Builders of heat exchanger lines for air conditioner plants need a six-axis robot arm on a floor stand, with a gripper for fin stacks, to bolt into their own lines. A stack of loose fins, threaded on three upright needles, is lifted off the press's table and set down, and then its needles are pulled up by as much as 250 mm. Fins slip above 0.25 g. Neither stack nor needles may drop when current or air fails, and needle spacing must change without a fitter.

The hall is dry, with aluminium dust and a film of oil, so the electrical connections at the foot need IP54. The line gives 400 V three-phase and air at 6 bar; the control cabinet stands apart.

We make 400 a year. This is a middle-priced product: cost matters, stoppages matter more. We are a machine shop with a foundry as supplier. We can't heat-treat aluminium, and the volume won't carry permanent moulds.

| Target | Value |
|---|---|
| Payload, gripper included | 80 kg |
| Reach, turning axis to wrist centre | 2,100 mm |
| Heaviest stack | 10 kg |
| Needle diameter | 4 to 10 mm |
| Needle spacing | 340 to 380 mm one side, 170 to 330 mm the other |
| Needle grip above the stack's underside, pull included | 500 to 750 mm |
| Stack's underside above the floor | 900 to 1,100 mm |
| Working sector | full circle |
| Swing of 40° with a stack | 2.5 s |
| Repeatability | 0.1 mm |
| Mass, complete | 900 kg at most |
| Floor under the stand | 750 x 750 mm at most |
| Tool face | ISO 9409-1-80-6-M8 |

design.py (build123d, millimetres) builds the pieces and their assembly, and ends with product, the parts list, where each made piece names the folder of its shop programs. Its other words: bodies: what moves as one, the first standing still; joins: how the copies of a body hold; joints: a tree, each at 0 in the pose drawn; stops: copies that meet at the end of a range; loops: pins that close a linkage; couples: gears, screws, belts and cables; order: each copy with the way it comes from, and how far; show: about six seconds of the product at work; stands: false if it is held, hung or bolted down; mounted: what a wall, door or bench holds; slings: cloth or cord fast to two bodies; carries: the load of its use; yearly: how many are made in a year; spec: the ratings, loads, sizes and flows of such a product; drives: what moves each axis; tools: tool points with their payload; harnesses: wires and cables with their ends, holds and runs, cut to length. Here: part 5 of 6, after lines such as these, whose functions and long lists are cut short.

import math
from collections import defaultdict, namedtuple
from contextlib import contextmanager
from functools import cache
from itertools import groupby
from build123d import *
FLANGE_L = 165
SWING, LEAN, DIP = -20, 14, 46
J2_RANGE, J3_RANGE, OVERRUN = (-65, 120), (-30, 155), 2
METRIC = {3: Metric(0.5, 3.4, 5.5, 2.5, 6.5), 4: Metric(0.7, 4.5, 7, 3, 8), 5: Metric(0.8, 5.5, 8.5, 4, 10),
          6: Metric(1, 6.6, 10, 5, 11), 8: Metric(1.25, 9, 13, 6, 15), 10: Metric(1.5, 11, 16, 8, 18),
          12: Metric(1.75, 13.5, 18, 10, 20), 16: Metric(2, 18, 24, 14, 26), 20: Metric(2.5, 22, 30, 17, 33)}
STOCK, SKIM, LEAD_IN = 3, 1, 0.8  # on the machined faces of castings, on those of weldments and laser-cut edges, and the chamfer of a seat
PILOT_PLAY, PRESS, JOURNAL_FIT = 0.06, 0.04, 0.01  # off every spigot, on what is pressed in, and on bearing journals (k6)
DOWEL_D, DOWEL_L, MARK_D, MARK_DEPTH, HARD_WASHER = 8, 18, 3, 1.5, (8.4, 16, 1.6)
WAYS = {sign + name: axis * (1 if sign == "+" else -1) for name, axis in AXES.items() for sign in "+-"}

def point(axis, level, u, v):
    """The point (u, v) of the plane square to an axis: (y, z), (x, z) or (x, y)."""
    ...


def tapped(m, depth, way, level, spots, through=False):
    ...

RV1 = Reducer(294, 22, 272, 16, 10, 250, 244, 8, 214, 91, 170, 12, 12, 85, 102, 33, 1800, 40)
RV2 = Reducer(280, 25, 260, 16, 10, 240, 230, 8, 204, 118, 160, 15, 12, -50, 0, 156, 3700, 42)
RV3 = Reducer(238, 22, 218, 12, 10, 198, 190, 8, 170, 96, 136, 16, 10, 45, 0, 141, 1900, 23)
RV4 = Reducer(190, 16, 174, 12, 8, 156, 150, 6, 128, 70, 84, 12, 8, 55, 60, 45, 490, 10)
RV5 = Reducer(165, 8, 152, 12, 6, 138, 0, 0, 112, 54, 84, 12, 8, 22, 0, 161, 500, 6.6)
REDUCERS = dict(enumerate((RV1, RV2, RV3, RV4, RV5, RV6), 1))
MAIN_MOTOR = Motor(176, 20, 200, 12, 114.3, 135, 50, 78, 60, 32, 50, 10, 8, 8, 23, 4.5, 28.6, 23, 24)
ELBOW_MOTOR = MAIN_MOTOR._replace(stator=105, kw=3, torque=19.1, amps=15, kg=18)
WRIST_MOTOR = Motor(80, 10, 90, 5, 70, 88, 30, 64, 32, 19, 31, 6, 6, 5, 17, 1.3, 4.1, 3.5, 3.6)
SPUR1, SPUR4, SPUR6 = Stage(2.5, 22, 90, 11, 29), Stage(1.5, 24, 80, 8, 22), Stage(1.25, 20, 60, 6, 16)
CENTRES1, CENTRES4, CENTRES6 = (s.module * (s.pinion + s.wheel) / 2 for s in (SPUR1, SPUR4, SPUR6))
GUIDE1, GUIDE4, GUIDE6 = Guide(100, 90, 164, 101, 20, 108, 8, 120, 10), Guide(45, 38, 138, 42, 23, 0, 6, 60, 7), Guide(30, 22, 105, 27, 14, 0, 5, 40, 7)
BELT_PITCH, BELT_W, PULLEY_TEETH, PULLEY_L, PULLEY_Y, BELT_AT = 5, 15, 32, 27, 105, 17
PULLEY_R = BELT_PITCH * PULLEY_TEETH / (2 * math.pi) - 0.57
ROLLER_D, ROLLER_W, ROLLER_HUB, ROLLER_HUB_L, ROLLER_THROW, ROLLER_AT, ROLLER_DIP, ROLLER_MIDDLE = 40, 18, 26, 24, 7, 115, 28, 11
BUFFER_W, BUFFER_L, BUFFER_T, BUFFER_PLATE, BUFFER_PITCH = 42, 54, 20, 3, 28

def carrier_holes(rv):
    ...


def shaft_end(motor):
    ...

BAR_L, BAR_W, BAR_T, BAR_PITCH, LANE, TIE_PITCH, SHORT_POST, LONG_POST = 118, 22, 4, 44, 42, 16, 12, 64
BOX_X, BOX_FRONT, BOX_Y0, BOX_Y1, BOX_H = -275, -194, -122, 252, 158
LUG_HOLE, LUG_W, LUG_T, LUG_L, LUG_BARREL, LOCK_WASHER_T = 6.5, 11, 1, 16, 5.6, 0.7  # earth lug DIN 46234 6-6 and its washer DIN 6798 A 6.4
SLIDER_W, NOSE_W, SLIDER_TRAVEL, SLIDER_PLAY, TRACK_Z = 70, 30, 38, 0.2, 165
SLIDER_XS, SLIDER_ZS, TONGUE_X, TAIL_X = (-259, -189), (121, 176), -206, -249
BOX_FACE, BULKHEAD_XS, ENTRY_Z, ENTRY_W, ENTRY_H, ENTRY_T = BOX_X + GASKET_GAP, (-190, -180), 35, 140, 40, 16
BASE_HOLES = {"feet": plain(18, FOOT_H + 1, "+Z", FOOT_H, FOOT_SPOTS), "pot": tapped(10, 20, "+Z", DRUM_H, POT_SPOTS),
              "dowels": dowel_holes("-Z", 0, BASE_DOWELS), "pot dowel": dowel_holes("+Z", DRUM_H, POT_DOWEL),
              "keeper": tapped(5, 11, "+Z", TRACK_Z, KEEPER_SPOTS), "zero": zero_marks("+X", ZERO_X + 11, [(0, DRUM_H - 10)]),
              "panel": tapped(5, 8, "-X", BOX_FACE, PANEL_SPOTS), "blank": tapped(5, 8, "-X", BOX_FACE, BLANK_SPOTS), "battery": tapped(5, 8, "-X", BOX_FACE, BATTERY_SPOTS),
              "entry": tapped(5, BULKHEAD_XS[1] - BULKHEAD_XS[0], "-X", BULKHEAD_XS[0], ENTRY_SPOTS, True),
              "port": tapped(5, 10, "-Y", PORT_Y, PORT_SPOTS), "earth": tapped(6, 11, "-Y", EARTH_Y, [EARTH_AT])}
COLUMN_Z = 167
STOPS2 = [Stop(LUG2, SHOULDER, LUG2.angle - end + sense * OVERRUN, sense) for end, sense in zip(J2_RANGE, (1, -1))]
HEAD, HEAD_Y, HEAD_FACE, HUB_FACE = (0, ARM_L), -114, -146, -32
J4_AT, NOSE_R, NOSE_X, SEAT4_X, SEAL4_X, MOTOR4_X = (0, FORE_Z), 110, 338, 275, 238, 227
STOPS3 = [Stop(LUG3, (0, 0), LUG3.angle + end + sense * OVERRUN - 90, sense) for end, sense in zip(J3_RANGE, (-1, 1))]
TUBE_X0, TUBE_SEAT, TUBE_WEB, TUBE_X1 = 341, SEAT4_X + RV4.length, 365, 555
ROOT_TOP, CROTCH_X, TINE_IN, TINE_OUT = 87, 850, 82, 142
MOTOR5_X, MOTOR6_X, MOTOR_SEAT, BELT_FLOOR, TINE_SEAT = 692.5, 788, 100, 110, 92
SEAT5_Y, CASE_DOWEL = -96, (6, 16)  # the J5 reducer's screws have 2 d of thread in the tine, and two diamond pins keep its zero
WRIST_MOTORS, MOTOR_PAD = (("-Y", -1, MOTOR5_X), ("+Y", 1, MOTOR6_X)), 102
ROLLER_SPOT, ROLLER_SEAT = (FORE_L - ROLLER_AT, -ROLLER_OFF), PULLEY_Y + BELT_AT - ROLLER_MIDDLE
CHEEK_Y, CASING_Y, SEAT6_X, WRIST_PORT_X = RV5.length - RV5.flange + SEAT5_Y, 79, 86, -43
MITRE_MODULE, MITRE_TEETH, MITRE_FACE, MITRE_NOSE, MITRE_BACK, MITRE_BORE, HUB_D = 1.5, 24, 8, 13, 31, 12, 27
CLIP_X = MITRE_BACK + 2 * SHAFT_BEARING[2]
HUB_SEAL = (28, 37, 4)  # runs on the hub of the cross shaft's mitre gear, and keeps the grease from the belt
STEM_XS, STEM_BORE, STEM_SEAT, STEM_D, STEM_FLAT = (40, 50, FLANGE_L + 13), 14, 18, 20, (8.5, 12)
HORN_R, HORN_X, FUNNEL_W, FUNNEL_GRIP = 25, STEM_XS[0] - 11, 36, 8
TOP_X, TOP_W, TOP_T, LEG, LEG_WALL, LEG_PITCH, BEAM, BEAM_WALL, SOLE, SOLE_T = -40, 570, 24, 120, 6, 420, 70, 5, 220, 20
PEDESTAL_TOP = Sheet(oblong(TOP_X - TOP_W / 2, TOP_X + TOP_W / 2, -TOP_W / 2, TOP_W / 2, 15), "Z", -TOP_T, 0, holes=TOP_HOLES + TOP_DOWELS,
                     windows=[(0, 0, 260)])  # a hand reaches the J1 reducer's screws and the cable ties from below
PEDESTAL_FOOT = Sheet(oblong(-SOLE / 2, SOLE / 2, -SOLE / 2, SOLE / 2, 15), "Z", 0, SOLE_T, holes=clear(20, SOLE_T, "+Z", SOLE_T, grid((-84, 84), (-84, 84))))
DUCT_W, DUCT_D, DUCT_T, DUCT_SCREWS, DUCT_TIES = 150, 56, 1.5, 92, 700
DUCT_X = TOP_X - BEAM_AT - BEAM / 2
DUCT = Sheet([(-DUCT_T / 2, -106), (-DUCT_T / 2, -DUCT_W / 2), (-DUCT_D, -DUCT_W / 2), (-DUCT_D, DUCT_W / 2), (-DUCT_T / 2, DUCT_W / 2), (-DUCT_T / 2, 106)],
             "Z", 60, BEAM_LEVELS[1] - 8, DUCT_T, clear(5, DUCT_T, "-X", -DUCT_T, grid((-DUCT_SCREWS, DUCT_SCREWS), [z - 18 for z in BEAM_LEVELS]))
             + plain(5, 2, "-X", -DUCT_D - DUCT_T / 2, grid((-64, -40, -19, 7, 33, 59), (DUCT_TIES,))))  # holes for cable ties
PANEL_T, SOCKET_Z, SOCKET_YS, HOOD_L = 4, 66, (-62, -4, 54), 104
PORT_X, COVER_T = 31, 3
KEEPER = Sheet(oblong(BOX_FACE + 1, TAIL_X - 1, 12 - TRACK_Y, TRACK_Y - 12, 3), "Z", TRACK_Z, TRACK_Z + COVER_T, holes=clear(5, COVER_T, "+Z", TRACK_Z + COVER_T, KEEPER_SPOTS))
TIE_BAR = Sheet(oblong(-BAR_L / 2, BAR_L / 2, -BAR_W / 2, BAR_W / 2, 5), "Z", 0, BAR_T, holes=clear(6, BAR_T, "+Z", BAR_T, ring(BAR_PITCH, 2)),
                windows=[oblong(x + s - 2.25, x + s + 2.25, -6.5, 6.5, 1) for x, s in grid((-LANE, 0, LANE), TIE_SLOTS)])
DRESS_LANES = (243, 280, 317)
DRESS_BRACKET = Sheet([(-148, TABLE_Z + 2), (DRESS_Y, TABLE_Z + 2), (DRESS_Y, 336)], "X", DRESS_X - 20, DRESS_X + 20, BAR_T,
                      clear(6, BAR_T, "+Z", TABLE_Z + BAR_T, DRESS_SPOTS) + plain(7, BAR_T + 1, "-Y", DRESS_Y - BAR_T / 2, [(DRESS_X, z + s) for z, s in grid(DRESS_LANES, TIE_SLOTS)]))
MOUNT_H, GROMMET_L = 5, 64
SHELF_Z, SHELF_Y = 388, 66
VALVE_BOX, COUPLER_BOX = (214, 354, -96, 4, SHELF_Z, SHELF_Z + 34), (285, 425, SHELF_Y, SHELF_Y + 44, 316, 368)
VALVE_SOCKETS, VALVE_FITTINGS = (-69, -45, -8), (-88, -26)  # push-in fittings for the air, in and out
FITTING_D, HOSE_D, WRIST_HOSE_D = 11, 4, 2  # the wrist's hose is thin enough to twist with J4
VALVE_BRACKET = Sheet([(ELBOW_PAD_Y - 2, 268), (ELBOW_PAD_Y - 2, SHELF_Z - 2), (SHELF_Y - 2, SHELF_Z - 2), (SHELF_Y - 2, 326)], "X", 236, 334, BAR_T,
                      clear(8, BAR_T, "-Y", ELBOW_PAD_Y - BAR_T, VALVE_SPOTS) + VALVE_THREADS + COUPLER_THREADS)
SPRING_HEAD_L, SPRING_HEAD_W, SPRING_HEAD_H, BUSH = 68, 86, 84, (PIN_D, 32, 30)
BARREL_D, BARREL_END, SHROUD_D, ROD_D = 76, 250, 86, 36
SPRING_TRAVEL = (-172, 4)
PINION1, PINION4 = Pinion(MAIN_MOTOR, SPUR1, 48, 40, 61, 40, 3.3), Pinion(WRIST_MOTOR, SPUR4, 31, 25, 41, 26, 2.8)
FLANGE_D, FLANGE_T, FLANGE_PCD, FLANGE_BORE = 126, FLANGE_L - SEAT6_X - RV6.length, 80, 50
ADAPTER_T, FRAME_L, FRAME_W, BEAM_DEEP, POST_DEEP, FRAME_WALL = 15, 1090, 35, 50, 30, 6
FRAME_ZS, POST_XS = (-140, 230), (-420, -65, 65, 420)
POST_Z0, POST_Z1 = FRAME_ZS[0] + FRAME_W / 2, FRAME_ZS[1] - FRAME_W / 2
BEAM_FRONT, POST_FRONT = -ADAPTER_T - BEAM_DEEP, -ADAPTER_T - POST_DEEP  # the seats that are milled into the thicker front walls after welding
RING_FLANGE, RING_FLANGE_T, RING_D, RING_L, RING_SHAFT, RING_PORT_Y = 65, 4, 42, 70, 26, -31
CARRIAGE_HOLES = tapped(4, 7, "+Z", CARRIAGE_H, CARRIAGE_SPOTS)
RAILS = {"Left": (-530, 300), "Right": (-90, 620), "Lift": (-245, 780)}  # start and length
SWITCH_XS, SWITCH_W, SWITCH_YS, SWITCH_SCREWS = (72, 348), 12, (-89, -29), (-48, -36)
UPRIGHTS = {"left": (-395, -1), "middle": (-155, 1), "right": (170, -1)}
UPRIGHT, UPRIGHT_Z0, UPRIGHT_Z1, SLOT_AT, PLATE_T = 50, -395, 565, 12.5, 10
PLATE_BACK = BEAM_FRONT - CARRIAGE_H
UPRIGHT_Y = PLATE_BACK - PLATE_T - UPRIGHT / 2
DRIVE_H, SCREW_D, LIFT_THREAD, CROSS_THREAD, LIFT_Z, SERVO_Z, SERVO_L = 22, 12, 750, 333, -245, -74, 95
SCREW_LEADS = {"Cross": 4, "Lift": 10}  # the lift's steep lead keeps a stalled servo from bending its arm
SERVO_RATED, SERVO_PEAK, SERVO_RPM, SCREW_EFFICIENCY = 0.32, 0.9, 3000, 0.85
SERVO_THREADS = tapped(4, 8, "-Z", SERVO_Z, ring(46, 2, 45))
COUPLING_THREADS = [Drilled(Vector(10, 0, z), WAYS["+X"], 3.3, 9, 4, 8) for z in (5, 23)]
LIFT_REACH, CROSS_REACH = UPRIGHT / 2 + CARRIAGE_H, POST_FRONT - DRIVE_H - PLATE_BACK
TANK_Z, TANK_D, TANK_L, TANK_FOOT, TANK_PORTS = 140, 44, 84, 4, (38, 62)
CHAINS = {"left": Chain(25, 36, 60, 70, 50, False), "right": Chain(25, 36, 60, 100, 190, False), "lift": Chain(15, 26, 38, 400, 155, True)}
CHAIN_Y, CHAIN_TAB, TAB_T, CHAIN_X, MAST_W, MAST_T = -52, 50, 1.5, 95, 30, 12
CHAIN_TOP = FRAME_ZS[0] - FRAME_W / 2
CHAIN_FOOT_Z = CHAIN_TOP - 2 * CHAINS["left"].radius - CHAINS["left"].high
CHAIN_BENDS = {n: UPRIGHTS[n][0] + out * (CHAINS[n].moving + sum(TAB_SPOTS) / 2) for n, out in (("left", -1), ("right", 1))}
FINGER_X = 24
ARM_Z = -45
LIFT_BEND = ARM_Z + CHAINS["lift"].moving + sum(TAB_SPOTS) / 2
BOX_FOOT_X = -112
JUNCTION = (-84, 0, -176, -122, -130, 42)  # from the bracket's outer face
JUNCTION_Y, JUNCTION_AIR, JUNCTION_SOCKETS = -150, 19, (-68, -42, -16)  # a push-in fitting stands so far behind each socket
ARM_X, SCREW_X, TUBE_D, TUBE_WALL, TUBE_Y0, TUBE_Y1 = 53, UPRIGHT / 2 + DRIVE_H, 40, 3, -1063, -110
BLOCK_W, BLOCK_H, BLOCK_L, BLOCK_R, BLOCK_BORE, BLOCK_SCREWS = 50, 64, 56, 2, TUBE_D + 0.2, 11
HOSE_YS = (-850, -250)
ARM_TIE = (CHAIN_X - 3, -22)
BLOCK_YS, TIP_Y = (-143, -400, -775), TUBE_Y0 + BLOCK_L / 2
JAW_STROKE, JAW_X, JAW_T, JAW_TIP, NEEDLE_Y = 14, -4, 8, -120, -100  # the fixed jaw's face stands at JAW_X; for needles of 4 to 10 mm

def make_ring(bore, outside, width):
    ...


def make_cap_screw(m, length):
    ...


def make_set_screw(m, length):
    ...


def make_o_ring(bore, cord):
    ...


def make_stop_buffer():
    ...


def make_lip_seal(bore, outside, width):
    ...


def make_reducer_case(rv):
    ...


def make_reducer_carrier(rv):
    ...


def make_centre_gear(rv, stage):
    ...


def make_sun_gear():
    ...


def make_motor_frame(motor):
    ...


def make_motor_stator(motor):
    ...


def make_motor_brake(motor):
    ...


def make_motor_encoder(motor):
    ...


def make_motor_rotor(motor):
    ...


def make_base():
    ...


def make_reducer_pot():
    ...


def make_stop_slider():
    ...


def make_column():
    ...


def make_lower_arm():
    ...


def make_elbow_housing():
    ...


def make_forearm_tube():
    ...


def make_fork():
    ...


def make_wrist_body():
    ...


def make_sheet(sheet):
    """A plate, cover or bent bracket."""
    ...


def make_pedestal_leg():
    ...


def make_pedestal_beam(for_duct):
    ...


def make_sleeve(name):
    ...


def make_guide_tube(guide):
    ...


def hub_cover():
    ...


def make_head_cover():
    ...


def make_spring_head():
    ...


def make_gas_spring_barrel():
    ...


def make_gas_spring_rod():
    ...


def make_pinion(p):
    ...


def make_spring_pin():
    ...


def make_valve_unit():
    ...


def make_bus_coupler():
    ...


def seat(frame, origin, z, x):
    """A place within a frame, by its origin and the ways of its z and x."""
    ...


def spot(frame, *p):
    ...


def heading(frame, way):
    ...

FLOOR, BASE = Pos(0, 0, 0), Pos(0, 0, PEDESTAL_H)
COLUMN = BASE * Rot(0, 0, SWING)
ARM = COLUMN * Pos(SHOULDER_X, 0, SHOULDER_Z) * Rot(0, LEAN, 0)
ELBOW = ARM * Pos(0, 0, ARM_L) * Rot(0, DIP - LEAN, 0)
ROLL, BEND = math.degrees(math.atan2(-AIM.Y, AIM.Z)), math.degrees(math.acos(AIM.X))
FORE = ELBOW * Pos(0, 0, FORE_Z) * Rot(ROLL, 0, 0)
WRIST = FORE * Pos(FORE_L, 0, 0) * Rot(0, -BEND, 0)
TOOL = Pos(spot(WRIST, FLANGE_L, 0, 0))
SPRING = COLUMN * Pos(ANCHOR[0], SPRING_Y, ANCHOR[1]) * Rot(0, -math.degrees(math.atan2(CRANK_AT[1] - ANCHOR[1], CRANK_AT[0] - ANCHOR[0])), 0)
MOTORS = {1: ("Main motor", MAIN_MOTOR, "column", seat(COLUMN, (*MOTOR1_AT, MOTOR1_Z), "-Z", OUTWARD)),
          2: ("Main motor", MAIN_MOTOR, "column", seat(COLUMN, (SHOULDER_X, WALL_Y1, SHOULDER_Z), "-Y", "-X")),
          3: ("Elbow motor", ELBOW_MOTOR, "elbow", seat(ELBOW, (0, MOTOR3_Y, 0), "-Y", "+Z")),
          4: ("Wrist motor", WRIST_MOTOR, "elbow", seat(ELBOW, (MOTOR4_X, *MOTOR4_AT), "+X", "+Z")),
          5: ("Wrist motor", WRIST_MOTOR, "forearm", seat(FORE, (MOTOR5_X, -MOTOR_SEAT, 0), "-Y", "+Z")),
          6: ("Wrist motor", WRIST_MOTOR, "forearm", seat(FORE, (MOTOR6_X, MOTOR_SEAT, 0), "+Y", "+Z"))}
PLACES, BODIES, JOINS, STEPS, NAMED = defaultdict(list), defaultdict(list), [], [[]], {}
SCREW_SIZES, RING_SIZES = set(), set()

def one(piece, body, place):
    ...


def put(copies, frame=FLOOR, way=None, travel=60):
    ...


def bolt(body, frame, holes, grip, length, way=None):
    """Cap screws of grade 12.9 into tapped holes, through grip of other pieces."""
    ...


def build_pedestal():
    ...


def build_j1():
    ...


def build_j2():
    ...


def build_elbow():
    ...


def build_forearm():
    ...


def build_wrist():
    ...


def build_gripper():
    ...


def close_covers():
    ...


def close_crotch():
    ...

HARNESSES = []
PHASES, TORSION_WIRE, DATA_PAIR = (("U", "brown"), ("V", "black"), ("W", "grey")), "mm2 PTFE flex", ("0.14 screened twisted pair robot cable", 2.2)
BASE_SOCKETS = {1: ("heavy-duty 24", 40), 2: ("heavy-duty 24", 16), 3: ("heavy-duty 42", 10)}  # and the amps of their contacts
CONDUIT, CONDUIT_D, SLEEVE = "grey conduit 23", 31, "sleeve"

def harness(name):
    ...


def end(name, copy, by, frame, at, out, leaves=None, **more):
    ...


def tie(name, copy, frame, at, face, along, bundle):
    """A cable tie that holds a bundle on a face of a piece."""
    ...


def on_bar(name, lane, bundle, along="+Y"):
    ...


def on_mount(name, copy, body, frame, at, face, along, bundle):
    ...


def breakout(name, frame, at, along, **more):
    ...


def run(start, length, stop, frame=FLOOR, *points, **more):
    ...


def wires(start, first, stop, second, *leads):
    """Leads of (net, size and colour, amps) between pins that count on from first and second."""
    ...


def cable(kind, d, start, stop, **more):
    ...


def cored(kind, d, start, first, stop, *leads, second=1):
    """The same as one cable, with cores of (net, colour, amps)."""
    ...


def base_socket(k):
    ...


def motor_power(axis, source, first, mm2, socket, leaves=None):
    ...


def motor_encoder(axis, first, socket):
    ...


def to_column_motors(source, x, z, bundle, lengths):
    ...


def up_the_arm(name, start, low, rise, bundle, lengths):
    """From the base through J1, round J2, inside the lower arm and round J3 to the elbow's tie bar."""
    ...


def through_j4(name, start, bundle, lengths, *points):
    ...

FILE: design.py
def wire_motors():
    harness("Column power")
    base_socket(1)
    motor_power(1, "X1", 1, 4, 0, "+Z")
    motor_power(2, "X1", 7, 4, 1, "+Z")
    on_bar("rear bar", -1, 12)
    run("X1", 136, "entry", cover=SLEEVE)
    run("entry", 53, "rear bar", cover=SLEEVE)
    to_column_motors("rear bar", 10, DRESS_LANES[1], 12, (548, 385, 215))

    harness("Arm power")
    base_socket(2)
    motor_power(3, "X2", 1, 2.5, 1, "+Z")
    for axis, socket in ((4, 1), (5, 1), (6, 0)):
        motor_power(axis, "X2", 6 * axis - 17, 0.5, socket)
    on_bar("rear bar", 0, 10)
    run("X2", 136, "entry", cover=SLEEVE)
    run("entry", 53, "rear bar", cover=SLEEVE)
    up_the_arm("power", "rear bar", (-60, -22, 32), 0, 10, (428, 185, 505, 465, 530))
    breakout("elbow", ELBOW, (100, -50, 345), (-0.5, 0.8, -0.3))
    run("elbow bar", 120, "elbow", cover=SLEEVE)
    run("elbow", 370, "J3", ELBOW, (10, 70, 250), cover=SLEEVE)
    run("elbow", 165, "J4", cover=SLEEVE)
    through_j4("power", "elbow", 6, (195, 550), (48, -12, 260))
    run("fork", 110, "J5", FORE, (648, 24, 50))
    run("fork", 230, "J6", FORE, (670, -10, 78), (725, -36, 76), cover="ties")

    harness("Encoders")
    base_socket(3)
    HARNESSES[-1]["ends"]["battery"] = {"board": "Battery board-1", "ref": "J1"}
    for axis, socket in enumerate((1, 0, 0, 0, 0, 1), 1):
        motor_encoder(axis, 6 * axis - 5, socket)
    back_up = [lead for axis in MOTORS for lead in ((f"BAT{axis}", 6 * axis - 1), ("GND", 6 * axis))] + [("SENSE", 37), ("GND", 38)]
    cable("14x0.14 cable", 6, "battery", "X3", cores=[[net, str(k + 1), str(pin), "grey" if k % 2 else "orange", 0.001] for k, (net, pin) in enumerate(back_up)])
    breakout("box", BASE, (BOX_X + 44, SOCKET_YS[2], SOCKET_Z), "+X")
    on_bar("rear bar", 1, 14)
    run("X3", 26, "box")
    run("battery", 230, "box", BASE, (BOX_X + 46, 150, 100), cover="ties")
    to_column_motors("rear bar", -12, DRESS_LANES[2], 10, (540, 365, 225))
    run("box", 73, "entry", cover=SLEEVE)
    run("entry", 53, "rear bar", cover=SLEEVE)
    up_the_arm("encoder", "rear bar", (-56, 6, 24), 17, 10, (438, 185, 500, 475, 560))
    breakout("elbow", ELBOW, (124, -36, 350), (-0.6, 0.75, -0.25))
    run("elbow bar", 142, "elbow", cover=SLEEVE)
    run("elbow", 365, "J3", ELBOW, (34, 90, 250), cover=SLEEVE)
    run("elbow", 180, "J4", cover=SLEEVE)
    through_j4("encoder", "elbow", 6, (230, 553), (46, 27, 260))
    run("fork", 150, "J5", FORE, (660, 48, 52))
    run("fork", 300, "J6", FORE, (680, 0, 86), (750, -54, 84), cover="ties")

def wire_tool():
    bus = ("CANH", "yellow", 0.05), ("CANL", "green", 0.05)
    valve_x, valve_z = VALVE_BOX[0] - 12, SHELF_Z + 17
    earth = seat(BASE, BASE_HOLES["earth"][0].at, "-Y", "-X")
    put(one("Earth lug", "base", earth), earth, "+Z", 10)
    put(one("Earth lock washer", "base", earth * Pos(0, 0, LUG_T)), earth, "+Z", 10)
    bolt("base", BASE, BASE_HOLES["earth"], LUG_T + LOCK_WASHER_T, 10)
    harness("Tool supply")
    end("cabinet", None, "open", FLOOR, (DUCT_X - 46, -52, 90), "+Z")
    end("valve", "Valve unit-1", "M17 7", ELBOW, (valve_x, VALVE_SOCKETS[0], valve_z), "-X", keyed="coded insert")
    end("air", "Valve unit-1", "fitting", ELBOW, (valve_x, VALVE_FITTINGS[0], valve_z), "-X")
    wires("cabinet", 1, "valve", 1, ("+48V", f"2.5 {TORSION_WIRE} red", 10), ("0V", f"2.5 {TORSION_WIRE} blue", 10))
    cored("0.34 screened twisted pair robot cable", 5, "cabinet", 3, "valve", ("+24V", "brown", 1), ("COM", "white", 1), *bus, second=3)
    cable("PU hose", HOSE_D, "cabinet", "air")
    end("earth", "Base-1", "ring M6", earth, (LUG_L, 0, (LUG_BARREL + LUG_T) / 2), "+X", drawn="Earth lug-1", row=WAYS["-Y"])
    wires("cabinet", 7, "earth", 1, ("PE", "4 mm2 flex green-yellow", 0))
    tie("duct", "Cable duct-1", FLOOR, (DUCT_X - DUCT_D + DUCT_T / 2, -52, DUCT_TIES), "+X", "+Z", 11)
    on_mount("beam", "Duct beam-2", "base", FLOOR, (DUCT_X, -115, 851), "-X", "-Y", CONDUIT_D)
    on_mount("leg", "Pedestal leg-2", "base", FLOOR, (TOP_X - LEG_PITCH / 2 + 36, -(LEG_PITCH + LEG) / 2, 851), "-Y", "+X", CONDUIT_D)
    on_bar("side bar", 1, CONDUIT_D)
    run("cabinet", 612, "duct", cover=SLEEVE)
    run("duct", 195, "beam", cover=SLEEVE)
    run("beam", 300, "leg", FLOOR, (-338, -230, 853), (-315, -292, 853), cover=CONDUIT)
    run("earth", 200, "leg", BASE, (-166, -240, 10), (-160, -296, -8))
    run("leg", 474, "side bar", BASE, (-80, -312, -55), (10, -330, -5), (PORT_X, -215, 42), cover=CONDUIT)
    up_the_arm("tool", "side bar", (30, -50, 18), -17, 10, (495, 195, 565, 485, 530))
    run("elbow bar", 185, "valve", cover=SLEEVE)
    run("elbow bar", 215, "air")

    harness("Bus link")
    end("valve", "Valve unit-1", "M12 5", ELBOW, (valve_x, VALVE_SOCKETS[2], valve_z), "-X")
    end("coupler", "Bus coupler-1", "M12 5", ELBOW, (COUPLER_BOX[0] - 10, SHELF_Y + 24, COUPLER_BOX[5] - 16), "-X")
    cable("CAN cable", 5, "valve", "coupler", amps=0.3)
    run("valve", 265, "coupler", ELBOW, (112, 30, 395))

    box = TOOL * Pos(UPRIGHTS["middle"][0] + BOX_FOOT_X - BAR_T / 2, PLATE_BACK + JUNCTION_Y, 0)
    under, plate_y = JUNCTION[4] - 12, UPRIGHT_Y - LIFT_REACH - PLATE_T

    def box_air(socket, z, way):
        end("box air", "Junction box-1", "fitting", box, (JUNCTION_SOCKETS[socket], JUNCTION_AIR, z), way)

    supply, ring_end = [(net, f"1.5 {TORSION_WIRE} {colour}", 10) for net, colour in (("+48V", "red"), ("0V", "blue"))], STEM_XS[2] + 0.5
    harness("Wrist line")
    end("valve", "Valve unit-1", "M17 7", ELBOW, (valve_x, VALVE_SOCKETS[1], valve_z), "-X", keyed="coded insert", fitted_in_place=True)
    end("valve air", "Valve unit-1", "fitting", ELBOW, (valve_x, VALVE_FITTINGS[1], valve_z), "-X")
    end("ring", "Slip ring shaft-1", "lead", WRIST, (ring_end, 0, 0), "-X", pitch=2)
    wires("valve", 1, "ring", 1, *supply)
    cored(*DATA_PAIR, "valve", 3, "ring", *bus, second=3)
    cable("PU hose", WRIST_HOSE_D, "valve air", "ring")
    through_j4("tool", "valve", 6, (280, 538), (66, -52, 350), (46, -56, 260))
    run("valve air", 330, "tub bar", ELBOW, (70, -42, 350), (48, -52, 260))
    breakout("crotch", FORE, (CROTCH_X + GROMMET_L - 3, 0, 0), "+X", by="Grommet-1")
    run("fork", 415, "crotch", FORE, (670, -34, 92), (790, -16, 92), (829, -4, 40), (CROTCH_X, 0, 0), cover=SLEEVE)
    run("crotch", 345, "ring", WRIST, (-15, 0, 40), (HORN_X - 12, 0, 2), (60, 0, 0), cover=SLEEVE)

    harness("Gripper line")
    tank = PLACES["Air reservoir"][0] * Pos(FRAME_W / 2 + TANK_FOOT, 0, TANK_Z + TANK_D / 2 + 11)
    end("ring", "Slip ring housing-1", "lead", TOOL, (0, RING_PORT_Y, -RING_D / 2 - 4), "-Z", pitch=2)
    end("tank", "Air reservoir-1", "fitting", tank, (TANK_PORTS[1], 0, 0), "+Z")
    end("box", "Junction box-1", "M17 7", box, (JUNCTION_SOCKETS[2], 0, under), "-Z", keyed="coded insert")
    box_air(2, under, "-Z")
    wires("ring", 1, "box", 1, *supply)
    cored(*DATA_PAIR, "ring", 3, "box", *bus, second=3)
    cable("blue PU hose", HOSE_D, "tank", "box air")
    on_mount("post", "Frame post-3", "tool", TOOL, (POST_XS[2], POST_FRONT - SKIM, 155), "-Y", "-X", HOSE_D)
    on_mount("adapter", "Adapter plate-1", "tool", TOOL, (0, -ADAPTER_T, -85), "-Y", "-Z", 7)
    tie("beam", "Frame beam-1", TOOL, (-105, BEAM_FRONT + 10, POST_Z0), "+Z", "-X", 7)
    run("ring", 62, "adapter", cover=SLEEVE)
    run("tank", 135, "post", TOOL, (135, -52, 200))
    run("post", 315, "adapter", TOOL, (-10, -34, 110), (-34, -32, 0), (-10, -26, -55))
    run("adapter", 138, "beam", cover=SLEEVE)
    run("beam", 395, "box", TOOL, (-225, -76, -112), (-236, -130, -170), (-250, -195, -232), cover=SLEEVE)
    run("beam", 345, "box air", TOOL, (-225, -76, -112), (-238, -130, -160), (-256, -190, -178))

    harness("Reservoir feed")
    end("ring", "Slip ring housing-1", "fitting", TOOL, (0, RING_PORT_Y, RING_D / 2 + 11), "+Z")
    end("tank", "Air reservoir-1", "fitting", tank, (TANK_PORTS[0], 0, 0), "+Z")
    cable("blue PU hose", HOSE_D, "ring", "tank")
    run("ring", 280, "tank", TOOL, (8, -36, 130), (65, -54, 196))

    def servo(name, first):
        end(name, NAMED[name + " servo"], "M12 4", NAMED[name + " socket"], (0, 0, 0), "-Z")
        cored("0.5 twisted pair robot cable", 5, "box", first, name, ("+48V", "red", 2), ("0V", "blue", 2), *bus)

    def jaw(name, first, length):
        """From the tie at an upper arm's root through its tube to the jaw's valve and switch."""
        x, side = UPRIGHTS[name]
        arm = TOOL * Pos(x + side * ARM_X, 0, ARM_Z)
        end("air", NAMED[name + " gripper"], "fitting", arm, (0, TIP_Y + 36, BLOCK_H / 2 + 17), "+Y")
        end("switch", NAMED[name + " valve"], "M8 3", arm, (0, TIP_Y - 32, BLOCK_H / 2 + 42), "+Z", "+Y")
        cored("0.14 robot cable", 3.4, "box", first, "switch", (name.upper() + "_OPEN", "brown", 0.05), ("COM", "blue", 0.06), (name.upper() + "_SHUT", "black", 0.01))
        cable("blue PU hose", HOSE_D, "box air", "air")
        tie("root", NAMED[name + " arm plate"], TOOL, (x - side * ARM_TIE[0], plate_y, ARM_Z - side * ARM_TIE[1]), "-Y", "+Z", 8)
        tie("tip", NAMED[name + " tube"], arm, (-TUBE_D / 2, HOSE_YS[0] - 55, 0), "-X", "-Y", 6)
        run("root", length, "tip", arm, (-side * 45, HOSE_YS[1] + 30, -62), (0, HOSE_YS[1], -19), (0, HOSE_YS[1] - 60, 0), (0, HOSE_YS[0] + 60, 0), (-19, HOSE_YS[0], 0), cover="tape")
        run("tip", 130, "air")
        run("tip", 195, "switch")

    def slide_line(name, start, lengths, *points):
        """Through the cross chain to an upright's servo, and on through the lift chain to its arm."""
        x, out, c, lift, d = UPRIGHTS[name][0], -1 if name == "left" else 1, CHAINS[name], CHAINS["lift"], 8
        ahead, tail = (out, 0, 0), CHAIN_TAB + 18
        fixed, moving, low = CHAIN_BENDS[name] - out * (c.fixed + tail), x - out * FINGER_X, LIFT_BEND - lift.fixed - tail
        servo(name + " arm", 1)
        on_mount("chain start", "Frame beam-1", "tool", TOOL, (fixed, CHAIN_Y, CHAIN_TOP), "-Z", ahead, d)
        tie("chain end", NAMED[name + " foot"], TOOL, (moving, CHAIN_Y, CHAIN_FOOT_Z), "+Z", ahead, d)
        tie("mast", NAMED[name + " mast"], TOOL, (x + ARM_TIE[0], PLATE_BACK - PLATE_T - MAST_T, low), "-Y", "+Z", d)
        run(start, lengths[0], "chain start", TOOL, *points, cover=SLEEVE)
        run("chain start", round(abs(2 * CHAIN_BENDS[name] - fixed - moving) + math.pi * (c.radius + (c.high - d - MOUNT_H) / 2)), "chain end", chain=True)
        run("chain end", lengths[1], name + " arm", TOOL, (x - out * 70, -70, -380), (x + SCREW_X, -85, -490), cover=SLEEVE)
        run("chain end", lengths[2], "mast", TOOL, *([(x - 65, -63, -335), (x, -75, -370)] if out > 0 else []), (x + 122, -85, -370), (x + 122, -128, -370), cover="tape")
        run("mast", round(2 * LIFT_BEND - low - ARM_Z - ARM_TIE[1] + math.pi * lift.radius), "root", chain=True)
        jaw(name, 5, 900)

    harness("Left upright")
    end("box", "Junction box-1", "M17 12", box, (JUNCTION_SOCKETS[0], 0, under), "-Z", keyed="coded insert")
    breakout("split", TOOL, (-262, -180, -262), (0.5, 0.85, 0))
    servo("middle arm", 8)
    box_air(0, under, "-Z")
    run("box air", 160, "split")
    run("box", 140, "split", cover=SLEEVE)
    run("split", 305, "middle arm", TOOL, (-250, -135, -340), (-250, -128, -480), cover=SLEEVE)
    slide_line("left", "split", (215, 285, 255), (-252, -100, -220), (-285, -63, -172))

    harness("Right upright")
    end("box", "Junction box-1", "M17 17", box, (JUNCTION_SOCKETS[1], 0, under), "-Z", keyed="coded insert")
    breakout("split", TOOL, (-246, -150, -236), (0, 0.9, 0.4))
    on_mount("plate", "Middle plate-1", "tool", TOOL, (-250, PLATE_BACK, -30), "+Y", "+Z", 6)
    on_mount("post", "Frame post-2", "tool", TOOL, (POST_XS[1], POST_FRONT - SKIM, -4), "-Y", "+X", 5)
    on_mount("post 2", "Frame post-3", "tool", TOOL, (POST_XS[2], POST_FRONT - SKIM, -4), "-Y", "+X", 5)
    on_mount("beam", "Frame beam-1", "tool", TOOL, (-150, BEAM_FRONT + 18, CHAIN_TOP), "-Z", "+X", 8)
    on_mount("beam 2", "Frame beam-1", "tool", TOOL, (40, BEAM_FRONT + 18, CHAIN_TOP), "-Z", "+X", 8)
    servo("left upright", 8)
    servo("right upright", 12)
    box_air(1, under, "-Z")
    run("box air", 150, "split")
    for k, x in enumerate(SWITCH_XS, 1):
        end(f"limit {k}", f"Limit switch-{k}", "M8 3", TOOL, (x, SWITCH_YS[1] + 12, FRAME_ZS[1] + (FRAME_W + SWITCH_W) / 2), "+Y", "-X")
        on_mount(f"top {k}", "Frame beam-2", "tool", TOOL, (x - 100, -ADAPTER_T, FRAME_ZS[1]), "+Y", "+X", 3)
    on_mount("top", "Frame beam-2", "tool", TOOL, (-190, -ADAPTER_T, FRAME_ZS[1]), "+Y", "+X", 3)
    for net, colour, *pins in (("+24V", "brown", "box", 16, "limit 1", 1), ("LIMIT_LINK", "black", "limit 1", 3, "limit 2", 1), ("LIMITS", "blue", "limit 2", 3, "box", 17)):
        wires(*pins, (net, "0.25 mm2 flex " + colour, 0.01))
    run("plate", 320, "top", TOOL, (-250, -10, 170), cover=SLEEVE)
    run("top", 163, "top 1", cover=SLEEVE)
    run("top 1", 280, "top 2", TOOL, (110, -8, 215), cover=SLEEVE)
    for k in (1, 2):
        run(f"top {k}", 105, f"limit {k}", cover=SLEEVE)
    run("box", 140, "split", cover=SLEEVE)
    run("split", 234, "plate", TOOL, (-250, -104, -150), (-250, -82, -95), cover=SLEEVE)
    run("plate", 175, "right upright", cover=SLEEVE)
    run("plate", 218, "post", TOOL, (-160, -62, 10), cover=SLEEVE)
    run("post", 165, "post 2", TOOL, (0, -56, 32), cover=SLEEVE)
    run("post 2", 170, "left upright", TOOL, (172, -58, -20), cover=SLEEVE)
    run("split", 190, "beam", TOOL, (-232, -78, -190), cover=SLEEVE)
    run("beam", 191, "beam 2", cover=SLEEVE)
    slide_line("right", "beam 2", (193, 345, 400))

    harness("Middle arm")
    end("box", "Junction box-1", "M12 4", box, (JUNCTION_SOCKETS[2], 0, JUNCTION[5] + 12), "+Z")
    jaw("middle", 1, 920)
    box_air(2, JUNCTION[5] + 12, "+Z")
    run("box", 520, "root", TOOL, (-235, -260, 260))
    run("box air", 560, "root", TOOL, (-235, -245, 260))


def wire_cabinet():
    for k, (name, d, amps) in enumerate((("Column motor cable", 16, MAIN_MOTOR.amps), ("Arm motor cable", 16, ELBOW_MOTOR.amps), ("Encoder cable", 13, 0.9)), 1):
        harness(name)
        y = 26 * k - 32
        end("hood", f"Connector housing-{k}", BASE_SOCKETS[k][0], BASE, (BOX_X - PANEL_T - HOOD_L, SOCKET_YS[k - 1], SOCKET_Z), "-X", drawn=f"Connector hood-{k}", amps=BASE_SOCKETS[k][1], keyed="coding pins")
        end("cabinet", None, "open", FLOOR, (DUCT_X - 46, y, 90), "+Z")
        tie("duct", "Cable duct-1", FLOOR, (DUCT_X - DUCT_D + DUCT_T / 2, y, DUCT_TIES), "+X", "-Z", d)
        cable("multicore cable", d, "hood", "cabinet", amps=amps)
        run("hood", 420 if k < 3 else 380, "duct", BASE, (-445, y - 20, 15), (-335, y, -70))
        run("duct", 612, "cabinet")


for stage in (build_pedestal, build_j1, build_j2, build_elbow, build_forearm, wire_motors, build_wrist, close_crotch, build_gripper, wire_tool, close_covers, wire_cabinet):
    stage()


WHITE, BLACK, GREEN, SILVER = "#eef0e8 paint", "#16171a paint", "#8cc49a paint", "anodised aluminium"
# The foundry heat-treats the aluminium castings to T6 before they are machined.
IRON, CAST_ALU, ALU, HARD_ALU, SHEET_ALU, PROFILE = "ductile iron", "aluminium A356", "aluminium 6061-T6", "aluminium 7075-T6", "aluminium 5052-H32", "aluminium 6063-T6"
STEEL, C45, TEMPERED, GEAR_STEEL = "mild steel S235", "steel C45", "alloy steel 42CrMo4", "case-hardening steel 16MnCr5"
FREE_CUTTING, GALVANISED, ACETAL, RUBBER = "free-cutting steel 11SMnPb30", "galvanised steel DX51D", "acetal (POM)", "rubber NBR"
PIECES = {}


def made(material, finish, *names):
    for name in names:
        PIECES[name] = {"folder": name.lower().replace(" ", "_"), "material": material, "finish": finish}


def bought(name, sold_as, material, finish, grams, holes=(), **more):
    threads = [{"male": False, "d": h.tap, "pitch": METRIC[h.tap].pitch, "from": h.at, "to": h.at - h.way * h.tap_depth} for h in holes]
    PIECES[name] = {"bought": sold_as, "material": material, "finish": finish, "grams": round(grams, 1), **({"threads": threads} if threads else {}), **more}


made(IRON, WHITE, "Base", "Reducer pot", "Column", "Lower arm")
made(CAST_ALU, WHITE, "Elbow housing", "Fork", "Wrist body")
made(CAST_ALU, BLACK, "Forearm tube", "Motor hood")
made(STEEL, GREEN, "Pedestal foot", "Pedestal leg", "Pedestal beam", "Duct beam", "Pedestal top", "Brace beam", "Brace post", "Brace strut")
made(STEEL, WHITE, "Battery cover", "Port cover", "Stop keeper", "Dress bracket", "Valve bracket")
made(STEEL, BLACK, "Connector plate", "Blank plate", "Stack feeler")
made(STEEL, "zinc steel", "Tie bar", "Box bracket", "Comb", "Limit flag")
made(FREE_CUTTING, "zinc steel", "Short post", "Long post")
made(GALVANISED, "zinc steel", "Cable duct")
made(C45, "bright steel", "J1 guide tube", "J4 guide tube", "J6 guide tube", "Slip ring stem", "Neck ring", "Centring bush", "Large end washer", "Small end washer", "Trunnion", "Bearing spacer")
made(C45, "zinc steel", "Stop slider")
made(TEMPERED, "blackened steel", "Tool flange", "Cross shaft")
made(TEMPERED, WHITE, "Spring pin")
made(GEAR_STEEL, "ground steel", "J1 pinion", "J4 pinion", "J6 pinion shaft")
made(ALU, WHITE, "Spring head")
made(SHEET_ALU, WHITE, "Head cover", "Hub cover", "Side cover")
made(SHEET_ALU, BLACK, "Tine cover", "Crotch cover")
made(ALU, SILVER, "Adapter plate", "Back plate", "Middle plate", "Arm plate", "Lift nut block", "Cross nut block", "Spacer block", "Chain foot", "Hanger")
made(SHEET_ALU, SILVER, "Head plate")
made(HARD_ALU, SILVER, "Upper tube")
made(ALU, GREEN, "Chain mast", "Frame beam", "Frame post")
made(PROFILE, SILVER, "Upright", "Tube block", "Lower tube", "Rail stop")
made(ACETAL, "black plastic", "Cable funnel")
made("FR4", "green plastic", "Battery board")
made(RUBBER, "black rubber", "Hood gasket", "Tine gasket", "Crotch gasket", "Box gasket")

for size, length in sorted(SCREW_SIZES):
    PIECES[f"Screw M{size}x{length}"] = {"bought": f"ISO4762 M{size}x{length}", "finish": "blackened steel" if size > 10 else "zinc steel"}
for bore, cord in sorted(RING_SIZES):
    PIECES[f"O-ring {bore}x{cord}"] = {"bought": f"ORING {bore}x{cord}"}
PIECES.update({"Base washer": {"bought": "ISO7089 M16", "finish": "blackened steel"},
               "Hard washer": {"bought": "ISO7089 M8", "finish": "zinc steel"},  # class 300 HV
               "Barrel screw": {"bought": "ISO4026 M6x8"}, "Coupling screw": {"bought": "ISO4026 M4x6"}, "Lock nut": {"bought": "ISO4035 M8"}, "Dowel": {"bought": f"ISO2338 {DOWEL_D}x{DOWEL_L}"},
               "Shaft bearing outer ring": {"bought": "BEARING 6004"}, "Shaft bearing inner ring": {"bought": "BEARING 6004"}})
for name, size, _, _ in MOTORS.values():
    sold_as = f"AC servo motor {size.frame} frame, 400 V, {size.kw} kW, {size.torque} N m at {size.amps} A, to 5000 rpm, with shaft seal, 24 V brake and {'' if size is WRIST_MOTOR else 'safety-rated '}absolute encoder"
    for part, material, finish, share in (("frame", "aluminium", BLACK, 0.2), ("stator", "copper", "copper", 0.44), ("brake", "steel", "grey steel", 0.14),
                                          ("encoder", "aluminium", BLACK, 0.02), ("rotor", "steel", "bright steel", 0.2)):
        bought(f"{name} {part}", sold_as, material, finish, 1000 * size.kg * share, shaft_end(size) if part == "rotor" else ())
for axis, rv in REDUCERS.items():
    sold_as = f"{'hollow ' if rv.bore else 'sealed ' if rv is RV5 else ''}two-stage cycloidal reducer {rv.od}, {rv.ratio} to 1, {rv.torque} N m, with angular contact bearings"
    bought(f"J{axis} reducer case", sold_as, "alloy steel", "blackened steel", 350 * rv.kg)
    bought(f"J{axis} reducer carrier", sold_as, "alloy steel", "grey steel", (550 if rv.bore else 630) * rv.kg, [h for h in carrier_holes(rv) if h.tap])
    bought(f"J{axis} reducer seal", sold_as, "rubber FKM", "brown rubber", rv.carrier / 4)
    bought(f"J{axis} " + ("centre gear" if rv.bore else "input shaft" if rv is RV5 else "sun gear"), sold_as, "alloy steel", "ground steel",
           (100 if rv.bore else 20) * rv.kg, shaft_end(WRIST_MOTOR) if rv is RV5 else ())
for axis, guide in ((1, GUIDE1), (4, GUIDE4), (6, GUIDE6)):
    bought(f"J{axis} tube seal", f"rotary shaft seal {guide.od} x {guide.seal} x {guide.seal_w}, type A, FKM", "rubber FKM", "brown rubber", guide.od / 2)
bought("Hub seal", "rotary shaft seal {} x {} x {}, type G, FKM".format(*HUB_SEAL), "rubber FKM", "brown rubber", 3)
for axis, length in ((5, 900), (6, 710)):
    bought(f"J{axis} belt", f"timing belt HTD 5M, {BELT_W} wide, {length} long", "rubber", "black rubber", 0.055 * length, flexible=True)
for part, grams in (("hub", 95), ("roller", 100)):
    bought(f"Tensioner {part}", f"belt tension roller {ROLLER_D} x {ROLLER_W} on ball bearings, with eccentric hub", "steel", "bright steel", grams)
bought("Pulley", f"timing pulley HTD 5M, {PULLEY_TEETH} teeth, bore 19 with keyway", "aluminium", "aluminium", 90)
bought("Mitre gear", f"hardened mitre bevel gear, module {MITRE_MODULE}, {MITRE_TEETH} teeth, bore {MITRE_BORE} with keyway, ground hub {HUB_SEAL[0]}", "alloy steel", "ground steel", 70)
for name, (d, length), grams in (("Diamond pin", (DOWEL_D, DOWEL_L), 5.6), ("Case dowel", CASE_DOWEL, 2.8)):
    bought(name, f"diamond dowel pin {d} x {length}, hardened and ground, shank p6, head e8", "alloy steel", "ground steel", grams)
bought("Mitre washer", "large washer 4.3 x 16 x 2", "steel", "zinc steel", 3)
bought("Mitre key", "parallel key DIN 6885 A 4 x 4 x 12", "steel", "bright steel", 1.4)
bought("Pulley key", "parallel key DIN 6885 A 6 x 6 x 20", "steel", "bright steel", 5)
bought("Circlip", "internal circlip DIN 472 42 x 1.75", "spring steel", "blackened steel", 5, flexible=True)
bought("Support bearing outer ring", "thin section bearing 80 x 100 x 10, radial, 15 kN", "bearing steel", "ground steel", 100)
bought("Support bearing inner ring", "thin section bearing 80 x 100 x 10, radial, 15 kN", "bearing steel", "ground steel", 55)
GAS_SPRING = f"nitrogen gas spring {BARREL_D}, stroke {SPRING_TRAVEL[1] - SPRING_TRAVEL[0]}, 16 kN, with a lined eye and a side charging valve M6"
bought("Gas spring barrel", GAS_SPRING, "steel", BLACK, 3600)
bought("Gas spring rod", GAS_SPRING, "steel", BLACK, 3500)
bought("Spring bush", "sintered bronze bush 25 x 32 x 30", "sintered bronze", "bronze", 65)
bought("Stop buffer", f"polyurethane stop buffer {BUFFER_W} x {BUFFER_L} x {BUFFER_T}, 95 Shore A, cast on a steel plate, for two screws M5", "rubber", "black rubber", 95)
bought("Grease plug", "taper screw plug DIN906 M10x1, steel, hexagon socket 5", "steel", "zinc steel", 3.9,
       threads=[{"male": True, "d": 10, "pitch": 1, "taper": "1:16", "from": [0, 0, 0], "to": [0, 0, -8]}])
bought("Earth lug", "ring cable lug DIN 46234 6-6, tinned", "copper", "zinc steel", 1.7)
bought("Earth lock washer", "serrated lock washer DIN 6798 A 6.4", "spring steel", "zinc steel", 0.3)
bought("Grommet", "rubber sleeve grommet 5.5 x 64 for a hole of 22", "rubber", "black rubber", 12)
bought("Tube plug", "tube end plug or cap, ribbed plug for tube dia. 40 x 1-3", "LDPE", "black plastic", 7.1)
bought("Tie mount", "cable tie mount 20 x 20, for bonding with epoxy", "PA6", "white plastic", 0.9)
bought("Board spacer", "spacer sleeve 3.2 x 6 x 6", "PA6", "white plastic", 0.2)
for part, finish, grams in (("housing", "grey steel", 180), ("insert", "grey plastic", 70), ("hood", "#aab0c0 paint", 260)):
    bought(f"Connector {part}", "modular heavy-duty connector size 10B, for three modules of 4 poles 40 A or 8 poles 16 A at 400 V, or of 17 signal poles", "aluminium", finish, grams)
bought("Valve unit", "CAN valve unit with 3/2 shut-off valve 24 V and push-in fittings", "aluminium", BLACK, 800)
bought("Bus coupler", "fieldbus coupler 24 V, IP67", "PBT-GF30", "black plastic", 350)
bought("Junction box", "CAN junction box with five fused 48 V outlets, 24 V converter, four inputs, three valve outputs and an air manifold with push-in fittings", "PC", "#c9c8c6 plastic", 650)
bought("Limit switch", "inductive proximity sensor 12 x 12 x 60, 24 V two-wire, normally closed, range 4, M8 socket", "PBT-GF30", "white plastic", 18)
for name, (_, length) in RAILS.items():
    sold_as = f"profile rail and carriage 15, standard, {length} long, 11.4 kN"
    bought(name + " rail", sold_as, "bearing steel", "ground steel", 1.45 * length)
    bought(name + " carriage", sold_as, "bearing steel", "ground steel", 180, CARRIAGE_HOLES)
    chain = CHAINS[name.lower()]
    length = round(chain.fixed + chain.moving + math.pi * chain.radius)
    bought(name + " chain", f"energy chain {chain.high} x {chain.wide}, radius {chain.radius}, {length} long", "PA6", "black plastic", length * (chain.high + chain.wide) / 340, flexible=True)
for name, length, rating in (("Lift", LIFT_THREAD, 3.8), ("Cross", CROSS_THREAD, 8.8)):
    sold_as = f"ball screw and nut {SCREW_D} x {SCREW_LEADS[name]}, thread {length} long, {rating} kN"
    bought(name + " screw", sold_as, "bearing steel", "bright steel", 0.85 * length, threads=[{"male": True, "d": 8, "pitch": 1.25, "from": [0, 0, -32], "to": [0, 0, -24]}])
    bought(name + " nut", sold_as, "bearing steel", "grey steel", 130)
bought("Drive bracket", "motor bracket with fixed bearing for ball screw 12", "aluminium", BLACK, 230, SERVO_THREADS)
bought("Screw support", "floating bearing block for ball screw 12", "aluminium", BLACK, 100)
bought("Coupling", "beam coupling 20 x 28, bores 8 and 6, for set screws", "aluminium", "aluminium", 19, COUPLING_THREADS)
SLIDE_SERVO = f"servo motor 40 frame, 48 V, 100 W, {SERVO_RATED} N m, with driver, power-off brake and multi-turn absolute encoder that needs no back-up"
bought("Slide servo", SLIDE_SERVO, "aluminium", BLACK, 560)
bought("Slide servo rotor", SLIDE_SERVO, "steel", "bright steel", 120)
bought("Slot nut", "slot nut M5 for slot 6", "steel", "zinc steel", 4, tapped(5, 6, "+Z", -0.5, [(0, 0)]))
NEEDLE_GRIPPER = f"pneumatic gripper, normally closed by a spring of 150 to 180 N, cylinder 25 to open, stroke {JAW_STROKE}, with 3/2 solenoid valve 24 V and switch"
bought("Needle gripper", NEEDLE_GRIPPER, "aluminium", SILVER, 320)
bought("Jaw valve", NEEDLE_GRIPPER, "PBT-GF30", "black plastic", 35)
bought("Needle jaw", NEEDLE_GRIPPER, "steel", "bright steel", 90)
bought("Air reservoir", "air reservoir 0.1 l, 10 bar, with foot and two push-in fittings", "aluminium", "aluminium", 110)
for part, material, finish, grams in (("housing", "aluminium", BLACK, 170), ("shaft", "steel", "bright steel", 130)):
    bought(f"Slip ring {part}", f"slip ring {RING_D} with rotary union, two ways of 10 A, a CAN pair and one air way, with flying leads", material, finish, grams)
bought("Wiring duct", "slotted wiring duct 25 x 40 with cover, self-adhesive, 110 long", "PVC", "white plastic", 35)
bought("Entry frame", f"split cable entry frame {ENTRY_W} x {ENTRY_H} with gasket and three sealing inserts, IP54", "PA6", "black plastic", 80)

JOINTS, COUPLES, DRIVES, SLINGS = [], [], [], []


def joint(name, parent, child, frame, at, way, span=None, kind="hinge"):
    JOINTS.append({"name": name, "type": kind, "on": parent, "moves": child, "at": spot(frame, *at), "axis": heading(frame, way),
                   **({"range": [round(end, 1) for end in span]} if span else {})})


def couple(follows, drive, ratio, between, **more):
    COUPLES.append({"follows": follows, "drive": drive, "ratio": ratio, "between": between, **more})


FOLD = 90 + DIP - LEAN
joint("J1", "base", "column", BASE, (0, 0, COLUMN_Z), "+Z", (-180 - SWING, 180 - SWING))
joint("J2", "column", "lower arm", ARM, (0, 0, 0), "+Y", [end - LEAN for end in J2_RANGE])
joint("J3", "lower arm", "elbow", ELBOW, (0, HEAD_Y, 0), "+Y", [end - FOLD for end in J3_RANGE])
joint("J4", "elbow", "forearm", FORE, (TUBE_SEAT, 0, 0), "+X", (-360 - ROLL, 360 - ROLL))
joint("J5", "forearm", "wrist", WRIST, (0, 0, 0), "-Y", (-145 - BEND, 145 - BEND))
joint("J6", "wrist", "tool", WRIST, (FLANGE_L - FLANGE_T, 0, 0), "+X", (-360, 360))
for axis, (_, size, body, place) in MOTORS.items():
    joint(f"J{axis} rotor", body, f"J{axis} rotor", place, (0, 0, 0), "+Z")
joint("J1 stop", "base", "J1 stop", BASE, (TONGUE_X, 0, TRACK_Z), "+Y", (-SLIDER_TRAVEL, SLIDER_TRAVEL), "slide")
joint("J1 gear", "column", "J1 gear", COLUMN, (0, 0, COLUMN_Z), "-Z")
joint("J4 gear", "elbow", "J4 gear", FORE, (SEAT4_X, 0, 0), "+X")
joint("J5 input", "forearm", "J5 input", WRIST, (0, -TINE_SEAT, 0), "-Y")
joint("J6 gear", "wrist", "J6 gear", WRIST, (SEAT6_X, 0, 0), "+X")
joint("J6 pinion", "wrist", "J6 pinion", WRIST, (CLIP_X, CENTRES6, 0), "+X")
joint("J6 cross shaft", "wrist", "J6 cross shaft", WRIST, (0, TINE_SEAT, 0), "+Y")
joint("spring swing", "column", "spring barrel", SPRING, (0, 0, 0), "+Y")
joint("spring stroke", "spring barrel", "spring rod", SPRING, (BARREL_END, 0, 0), "+X", SPRING_TRAVEL, "slide")
for axis, stage, pinion in ((1, SPUR1, "J1 rotor"), (4, SPUR4, "J4 rotor"), (6, SPUR6, "J6 pinion")):
    couple(f"J{axis} gear", f"J{axis}", -REDUCERS[axis].ratio, [f"J{axis} centre gear-1", f"J{axis} reducer carrier-1"], unit=True)
    couple(pinion, f"J{axis} gear", -stage.wheel / stage.pinion, ["J6 pinion shaft-1" if axis == 6 else f"J{axis} pinion-1", f"J{axis} centre gear-1"])
for axis in (2, 3):
    couple(f"J{axis} rotor", f"J{axis}", -REDUCERS[axis].ratio, [f"J{axis} sun gear-1", f"J{axis} reducer carrier-1"], unit=True)
couple("J5 input", "J5", RV5.ratio, ["J5 input shaft-1", "J5 reducer carrier-1"], unit=True)
couple("J6 cross shaft", "J6 pinion", -1, ["Mitre gear-2", "Mitre gear-1"])

for axis, driven, (way, side, _) in zip((5, 6), ("J5 input", "J6 cross shaft"), WRIST_MOTORS):
    couple(f"J{axis} rotor", driven, 1, [NAMED[f"J{axis} rotor pulley"], NAMED[driven + " pulley"]], belt=f"J{axis} belt-1")
    joint(f"J{axis} roller", "forearm", f"J{axis} roller", FORE, point("Y", side * (PULLEY_Y + BELT_AT), *ROLLER_SPOT), way)
    couple(f"J{axis} roller", driven, round(-2 * PULLEY_R / ROLLER_D, 3), [NAMED[f"J{axis} roller"], NAMED[driven + " pulley"]], belt=f"J{axis} belt-1",
           crossed=True)
for axis, rated, peak, speed in ((1, 1800, 4500, 180), (2, 3700, 9000, 180), (3, 1900, 4700, 160), (4, 490, 1200, 185), (5, 500, 1250, 165), (6, 245, 610, 280)):
    DRIVES.append({"joint": f"J{axis}", "by": [NAMED[f"J{axis} motor"], NAMED[f"J{axis} rotor"]], "rated": rated, "peak": peak, "speed": speed, "brake": True,
                   **({"with": "J5"} if axis == 6 else {})})


def slide(name, kind, parent, at, way, span, sense):
    lead = SCREW_LEADS[kind]
    rated, peak = (round(2000 * math.pi * torque * SCREW_EFFICIENCY / lead, -1) for torque in (SERVO_RATED, SERVO_PEAK))
    joint(name, parent, name, TOOL, at, way, span, "slide")
    joint(name + " screw", parent, name + " screw", NAMED[name + " socket"], (0, 0, SERVO_L - SERVO_Z), "+Z")
    couple(name + " screw", name, -sense * 360 / lead, [NAMED[name + " screw"], NAMED[name + " nut"]], unit=True)
    DRIVES.append({"joint": name, "by": [NAMED[name + " servo"], NAMED[name + " rotor"]], "rated": rated, "peak": peak, "speed": SERVO_RPM * lead / 60, "brake": True})
    if name + " chain" in NAMED:
        SLINGS.append([NAMED[name + " chain"], parent, name])


slide("left upright", "Cross", "tool", (UPRIGHTS["left"][0], PLATE_BACK, 0), "+X", (-45, 15), -1)
slide("right upright", "Cross", "tool", (UPRIGHTS["right"][0], PLATE_BACK, 0), "+X", (-70, 150), 1)
for name, (x, side) in UPRIGHTS.items():
    slide(name + " arm", "Lift", "tool" if name == "middle" else name + " upright", (x, UPRIGHT_Y - LIFT_REACH, ARM_Z), "+Z", (-100, 300), 1)
    joint(name + " jaw", name + " arm", name + " jaw", TOOL, (x + side * ARM_X, TIP_Y - 70, ARM_Z + 48), "-X", (0, JAW_STROKE), "slide")
    # The spring shuts a jaw and holds the needle without air or current; the air opens it with 295 N, as it is drawn.
    DRIVES.append({"joint": name + " jaw", "by": [NAMED[name + " gripper"], NAMED[name + " jaw"]], "rated": 150, "peak": 180, "speed": 100})

if __name__ == "__main__":
    def copies(name, piece):
        return [place * piece for place in PLACES[name]]

    assembly = Compound(children=[
        *copies("Pedestal foot", make_sheet(PEDESTAL_FOOT)),  # Pedestal foot
        *copies("Pedestal leg", make_pedestal_leg()),  # Pedestal leg
        *copies("Duct beam", make_pedestal_beam(True)),  # Duct beam
        *copies("Pedestal beam", make_pedestal_beam(False)),  # Pedestal beam
        *copies("Pedestal top", make_sheet(PEDESTAL_TOP)),  # Pedestal top
        *copies("Cable duct", make_sheet(DUCT)),  # Cable duct
        *copies("Screw M5x8", make_cap_screw(5, 8)),  # Screw M5x8
        *copies("Base", make_base()),  # Base
        *copies("Reducer pot", make_reducer_pot()),  # Reducer pot
        *copies("Screw M10x30", make_cap_screw(10, 30)),  # Screw M10x30
        *copies("Stop slider", make_stop_slider()),  # Stop slider
        *copies("Stop keeper", make_sheet(KEEPER)),  # Stop keeper
        *copies("Column", make_column()),  # Column
        *copies("J1 tube seal", make_lip_seal(GUIDE1.od, GUIDE1.seal, GUIDE1.seal_w)),  # J1 tube seal
        *copies("J1 centre gear", make_centre_gear(RV1, SPUR1)),  # J1 centre gear
        *copies("O-ring 248x2", make_o_ring(248, 2)),  # O-ring 248x2
        *copies("J1 reducer case", make_reducer_case(RV1)),  # J1 reducer case
        *copies("J1 reducer seal", make_lip_seal(RV1.carrier, RV1.carrier + 10, 7)),  # J1 reducer seal
        *copies("J1 reducer carrier", make_reducer_carrier(RV1)),  # J1 reducer carrier
        *copies("O-ring 106x2", make_o_ring(106, 2)),  # O-ring 106x2
        *copies("Screw M10x35", make_cap_screw(10, 35)),  # Screw M10x35
        *copies("Screw M12x35", make_cap_screw(12, 35)),  # Screw M12x35
        *copies("J1 guide tube", make_guide_tube(GUIDE1)),  # J1 guide tube
        *copies("Short post", make_sleeve("Short post")),  # Short post
        *copies("Tie bar", make_sheet(TIE_BAR)),  # Tie bar
        *copies("Screw M6x25", make_cap_screw(6, 25)),  # Screw M6x25
        *copies("Base washer", make_ring(17, 30, 3)),  # Base washer
        *copies("Screw M16x50", make_cap_screw(16, 50)),  # Screw M16x50
        *copies("Grease plug", make_set_screw(10, 8)),  # Grease plug
        *copies("Main motor frame", make_motor_frame(MAIN_MOTOR)),  # Main motor frame
        *copies("Main motor stator", make_motor_stator(MAIN_MOTOR)),  # Main motor stator
        *copies("Main motor brake", make_motor_brake(MAIN_MOTOR)),  # Main motor brake
        *copies("Main motor encoder", make_motor_encoder(MAIN_MOTOR)),  # Main motor encoder
        *copies("Main motor rotor", make_motor_rotor(MAIN_MOTOR)),  # Main motor rotor
        *copies("O-ring 114x1.5", make_o_ring(114, 1.5)),  # O-ring 114x1.5
        *copies("J1 pinion", make_pinion(PINION1)),  # J1 pinion
        *copies("Large end washer", make_sleeve("Large end washer")),  # Large end washer
        *copies("Screw M8x20", make_cap_screw(8, 20)),  # Screw M8x20
        *copies("Screw M12x40", make_cap_screw(12, 40)),  # Screw M12x40
        *copies("Screw M6x16", make_cap_screw(6, 16)),  # Screw M6x16
        *copies("Stop buffer", make_stop_buffer()),  # Stop buffer
        *copies("O-ring 234x2", make_o_ring(234, 2)),  # O-ring 234x2
        *copies("J2 reducer case", make_reducer_case(RV2)),  # J2 reducer case
        *copies("J2 reducer seal", make_lip_seal(RV2.carrier, RV2.carrier + 10, 7)),  # J2 reducer seal
        *copies("J2 reducer carrier", make_reducer_carrier(RV2)),  # J2 reducer carrier
        *copies("Screw M10x45", make_cap_screw(10, 45)),  # Screw M10x45
        *copies("J2 sun gear", make_sun_gear()),  # J2 sun gear
        *copies("Screw M8x25", make_cap_screw(8, 25)),  # Screw M8x25
        *copies("Lower arm", make_lower_arm()),  # Lower arm
        *copies("Hub cover", make_sheet(hub_cover())),  # Hub cover
        *copies("Long post", make_sleeve("Long post")),  # Long post
        *copies("Screw M6x80", make_cap_screw(6, 80)),  # Screw M6x80
        *copies("Spring head", make_spring_head()),  # Spring head
        *copies("Spring bush", make_ring(BUSH[0], BUSH[1] + 1.5 * PRESS, BUSH[2])),  # Spring bush
        *copies("Gas spring barrel", make_gas_spring_barrel()),  # Gas spring barrel
        *copies("Gas spring rod", make_gas_spring_rod()),  # Gas spring rod
        *copies("Barrel screw", make_set_screw(6, 8)),  # Barrel screw
        *copies("Spring pin", make_spring_pin()),  # Spring pin
        *copies("Screw M5x12", make_cap_screw(5, 12)),  # Screw M5x12
        *copies("Dress bracket", make_sheet(DRESS_BRACKET)),  # Dress bracket
        *copies("Elbow housing", make_elbow_housing()),  # Elbow housing
        *copies("O-ring 194x2", make_o_ring(194, 2)),  # O-ring 194x2
        *copies("J3 reducer case", make_reducer_case(RV3)),  # J3 reducer case
        *copies("J3 reducer seal", make_lip_seal(RV3.carrier, RV3.carrier + 10, 7)),  # J3 reducer seal
        *copies("J3 reducer carrier", make_reducer_carrier(RV3)),  # J3 reducer carrier
        *copies("Screw M10x40", make_cap_screw(10, 40)),  # Screw M10x40
        *copies("Elbow motor frame", make_motor_frame(ELBOW_MOTOR)),  # Elbow motor frame
        *copies("Elbow motor stator", make_motor_stator(ELBOW_MOTOR)),  # Elbow motor stator
        *copies("Elbow motor brake", make_motor_brake(ELBOW_MOTOR)),  # Elbow motor brake
        *copies("Elbow motor encoder", make_motor_encoder(ELBOW_MOTOR)),  # Elbow motor encoder
        *copies("Elbow motor rotor", make_motor_rotor(ELBOW_MOTOR)),  # Elbow motor rotor
        *copies("J3 sun gear", make_sun_gear()),  # J3 sun gear
        *copies("J4 tube seal", make_lip_seal(GUIDE4.od, GUIDE4.seal, GUIDE4.seal_w)),  # J4 tube seal
        *copies("J4 centre gear", make_centre_gear(RV4, SPUR4)),  # J4 centre gear
        *copies("O-ring 154x2", make_o_ring(154, 2)),  # O-ring 154x2
        *copies("J4 reducer case", make_reducer_case(RV4)),  # J4 reducer case
        *copies("J4 reducer seal", make_lip_seal(RV4.carrier, RV4.carrier + 10, 7)),  # J4 reducer seal
        *copies("J4 reducer carrier", make_reducer_carrier(RV4)),  # J4 reducer carrier
        *copies("O-ring 64x2", make_o_ring(64, 2)),  # O-ring 64x2
        *copies("Screw M8x30", make_cap_screw(8, 30)),  # Screw M8x30
        *copies("Wrist motor frame", make_motor_frame(WRIST_MOTOR)),  # Wrist motor frame
        *copies("Wrist motor stator", make_motor_stator(WRIST_MOTOR)),  # Wrist motor stator
        *copies("Wrist motor brake", make_motor_brake(WRIST_MOTOR)),  # Wrist motor brake
        *copies("Wrist motor encoder", make_motor_encoder(WRIST_MOTOR)),  # Wrist motor encoder
        *copies("Wrist motor rotor", make_motor_rotor(WRIST_MOTOR)),  # Wrist motor rotor
        *copies("O-ring 70x1.5", make_o_ring(70, 1.5)),  # O-ring 70x1.5
        *copies("J4 pinion", make_pinion(PINION4)),  # J4 pinion
        *copies("Small end washer", make_sleeve("Small end washer")),  # Small end washer
        *copies("Screw M5x16", make_cap_screw(5, 16)),  # Screw M5x16
        *copies("Screw M5x20", make_cap_screw(5, 20)),  # Screw M5x20
        *copies("Head cover", make_head_cover()),  # Head cover
        *copies("Screw M5x10", make_cap_screw(5, 10)),  # Screw M5x10
        *copies("Valve bracket", make_sheet(VALVE_BRACKET)),  # Valve bracket
        *copies("Screw M8x16", make_cap_screw(8, 16)),  # Screw M8x16
        *copies("Valve unit", make_valve_unit()),  # Valve unit
        *copies("Screw M4x10", make_cap_screw(4, 10)),  # Screw M4x10
        *copies("Bus coupler", make_bus_coupler()),  # Bus coupler
        *copies("Forearm tube", make_forearm_tube()),  # Forearm tube
        *copies("J4 guide tube", make_guide_tube(GUIDE4)),  # J4 guide tube
        *copies("Hard washer", make_ring(*HARD_WASHER)),  # Hard washer
        *copies("Screw M8x35", make_cap_screw(8, 35)),  # Screw M8x35
        *copies("Neck ring", make_sleeve("Neck ring")),  # Neck ring
        *copies("Fork", make_fork()),  # Fork
        *copies("Screw M8x40", make_cap_screw(8, 40)),  # Screw M8x40
        *copies("Wrist body", make_wrist_body()),  # Wrist body
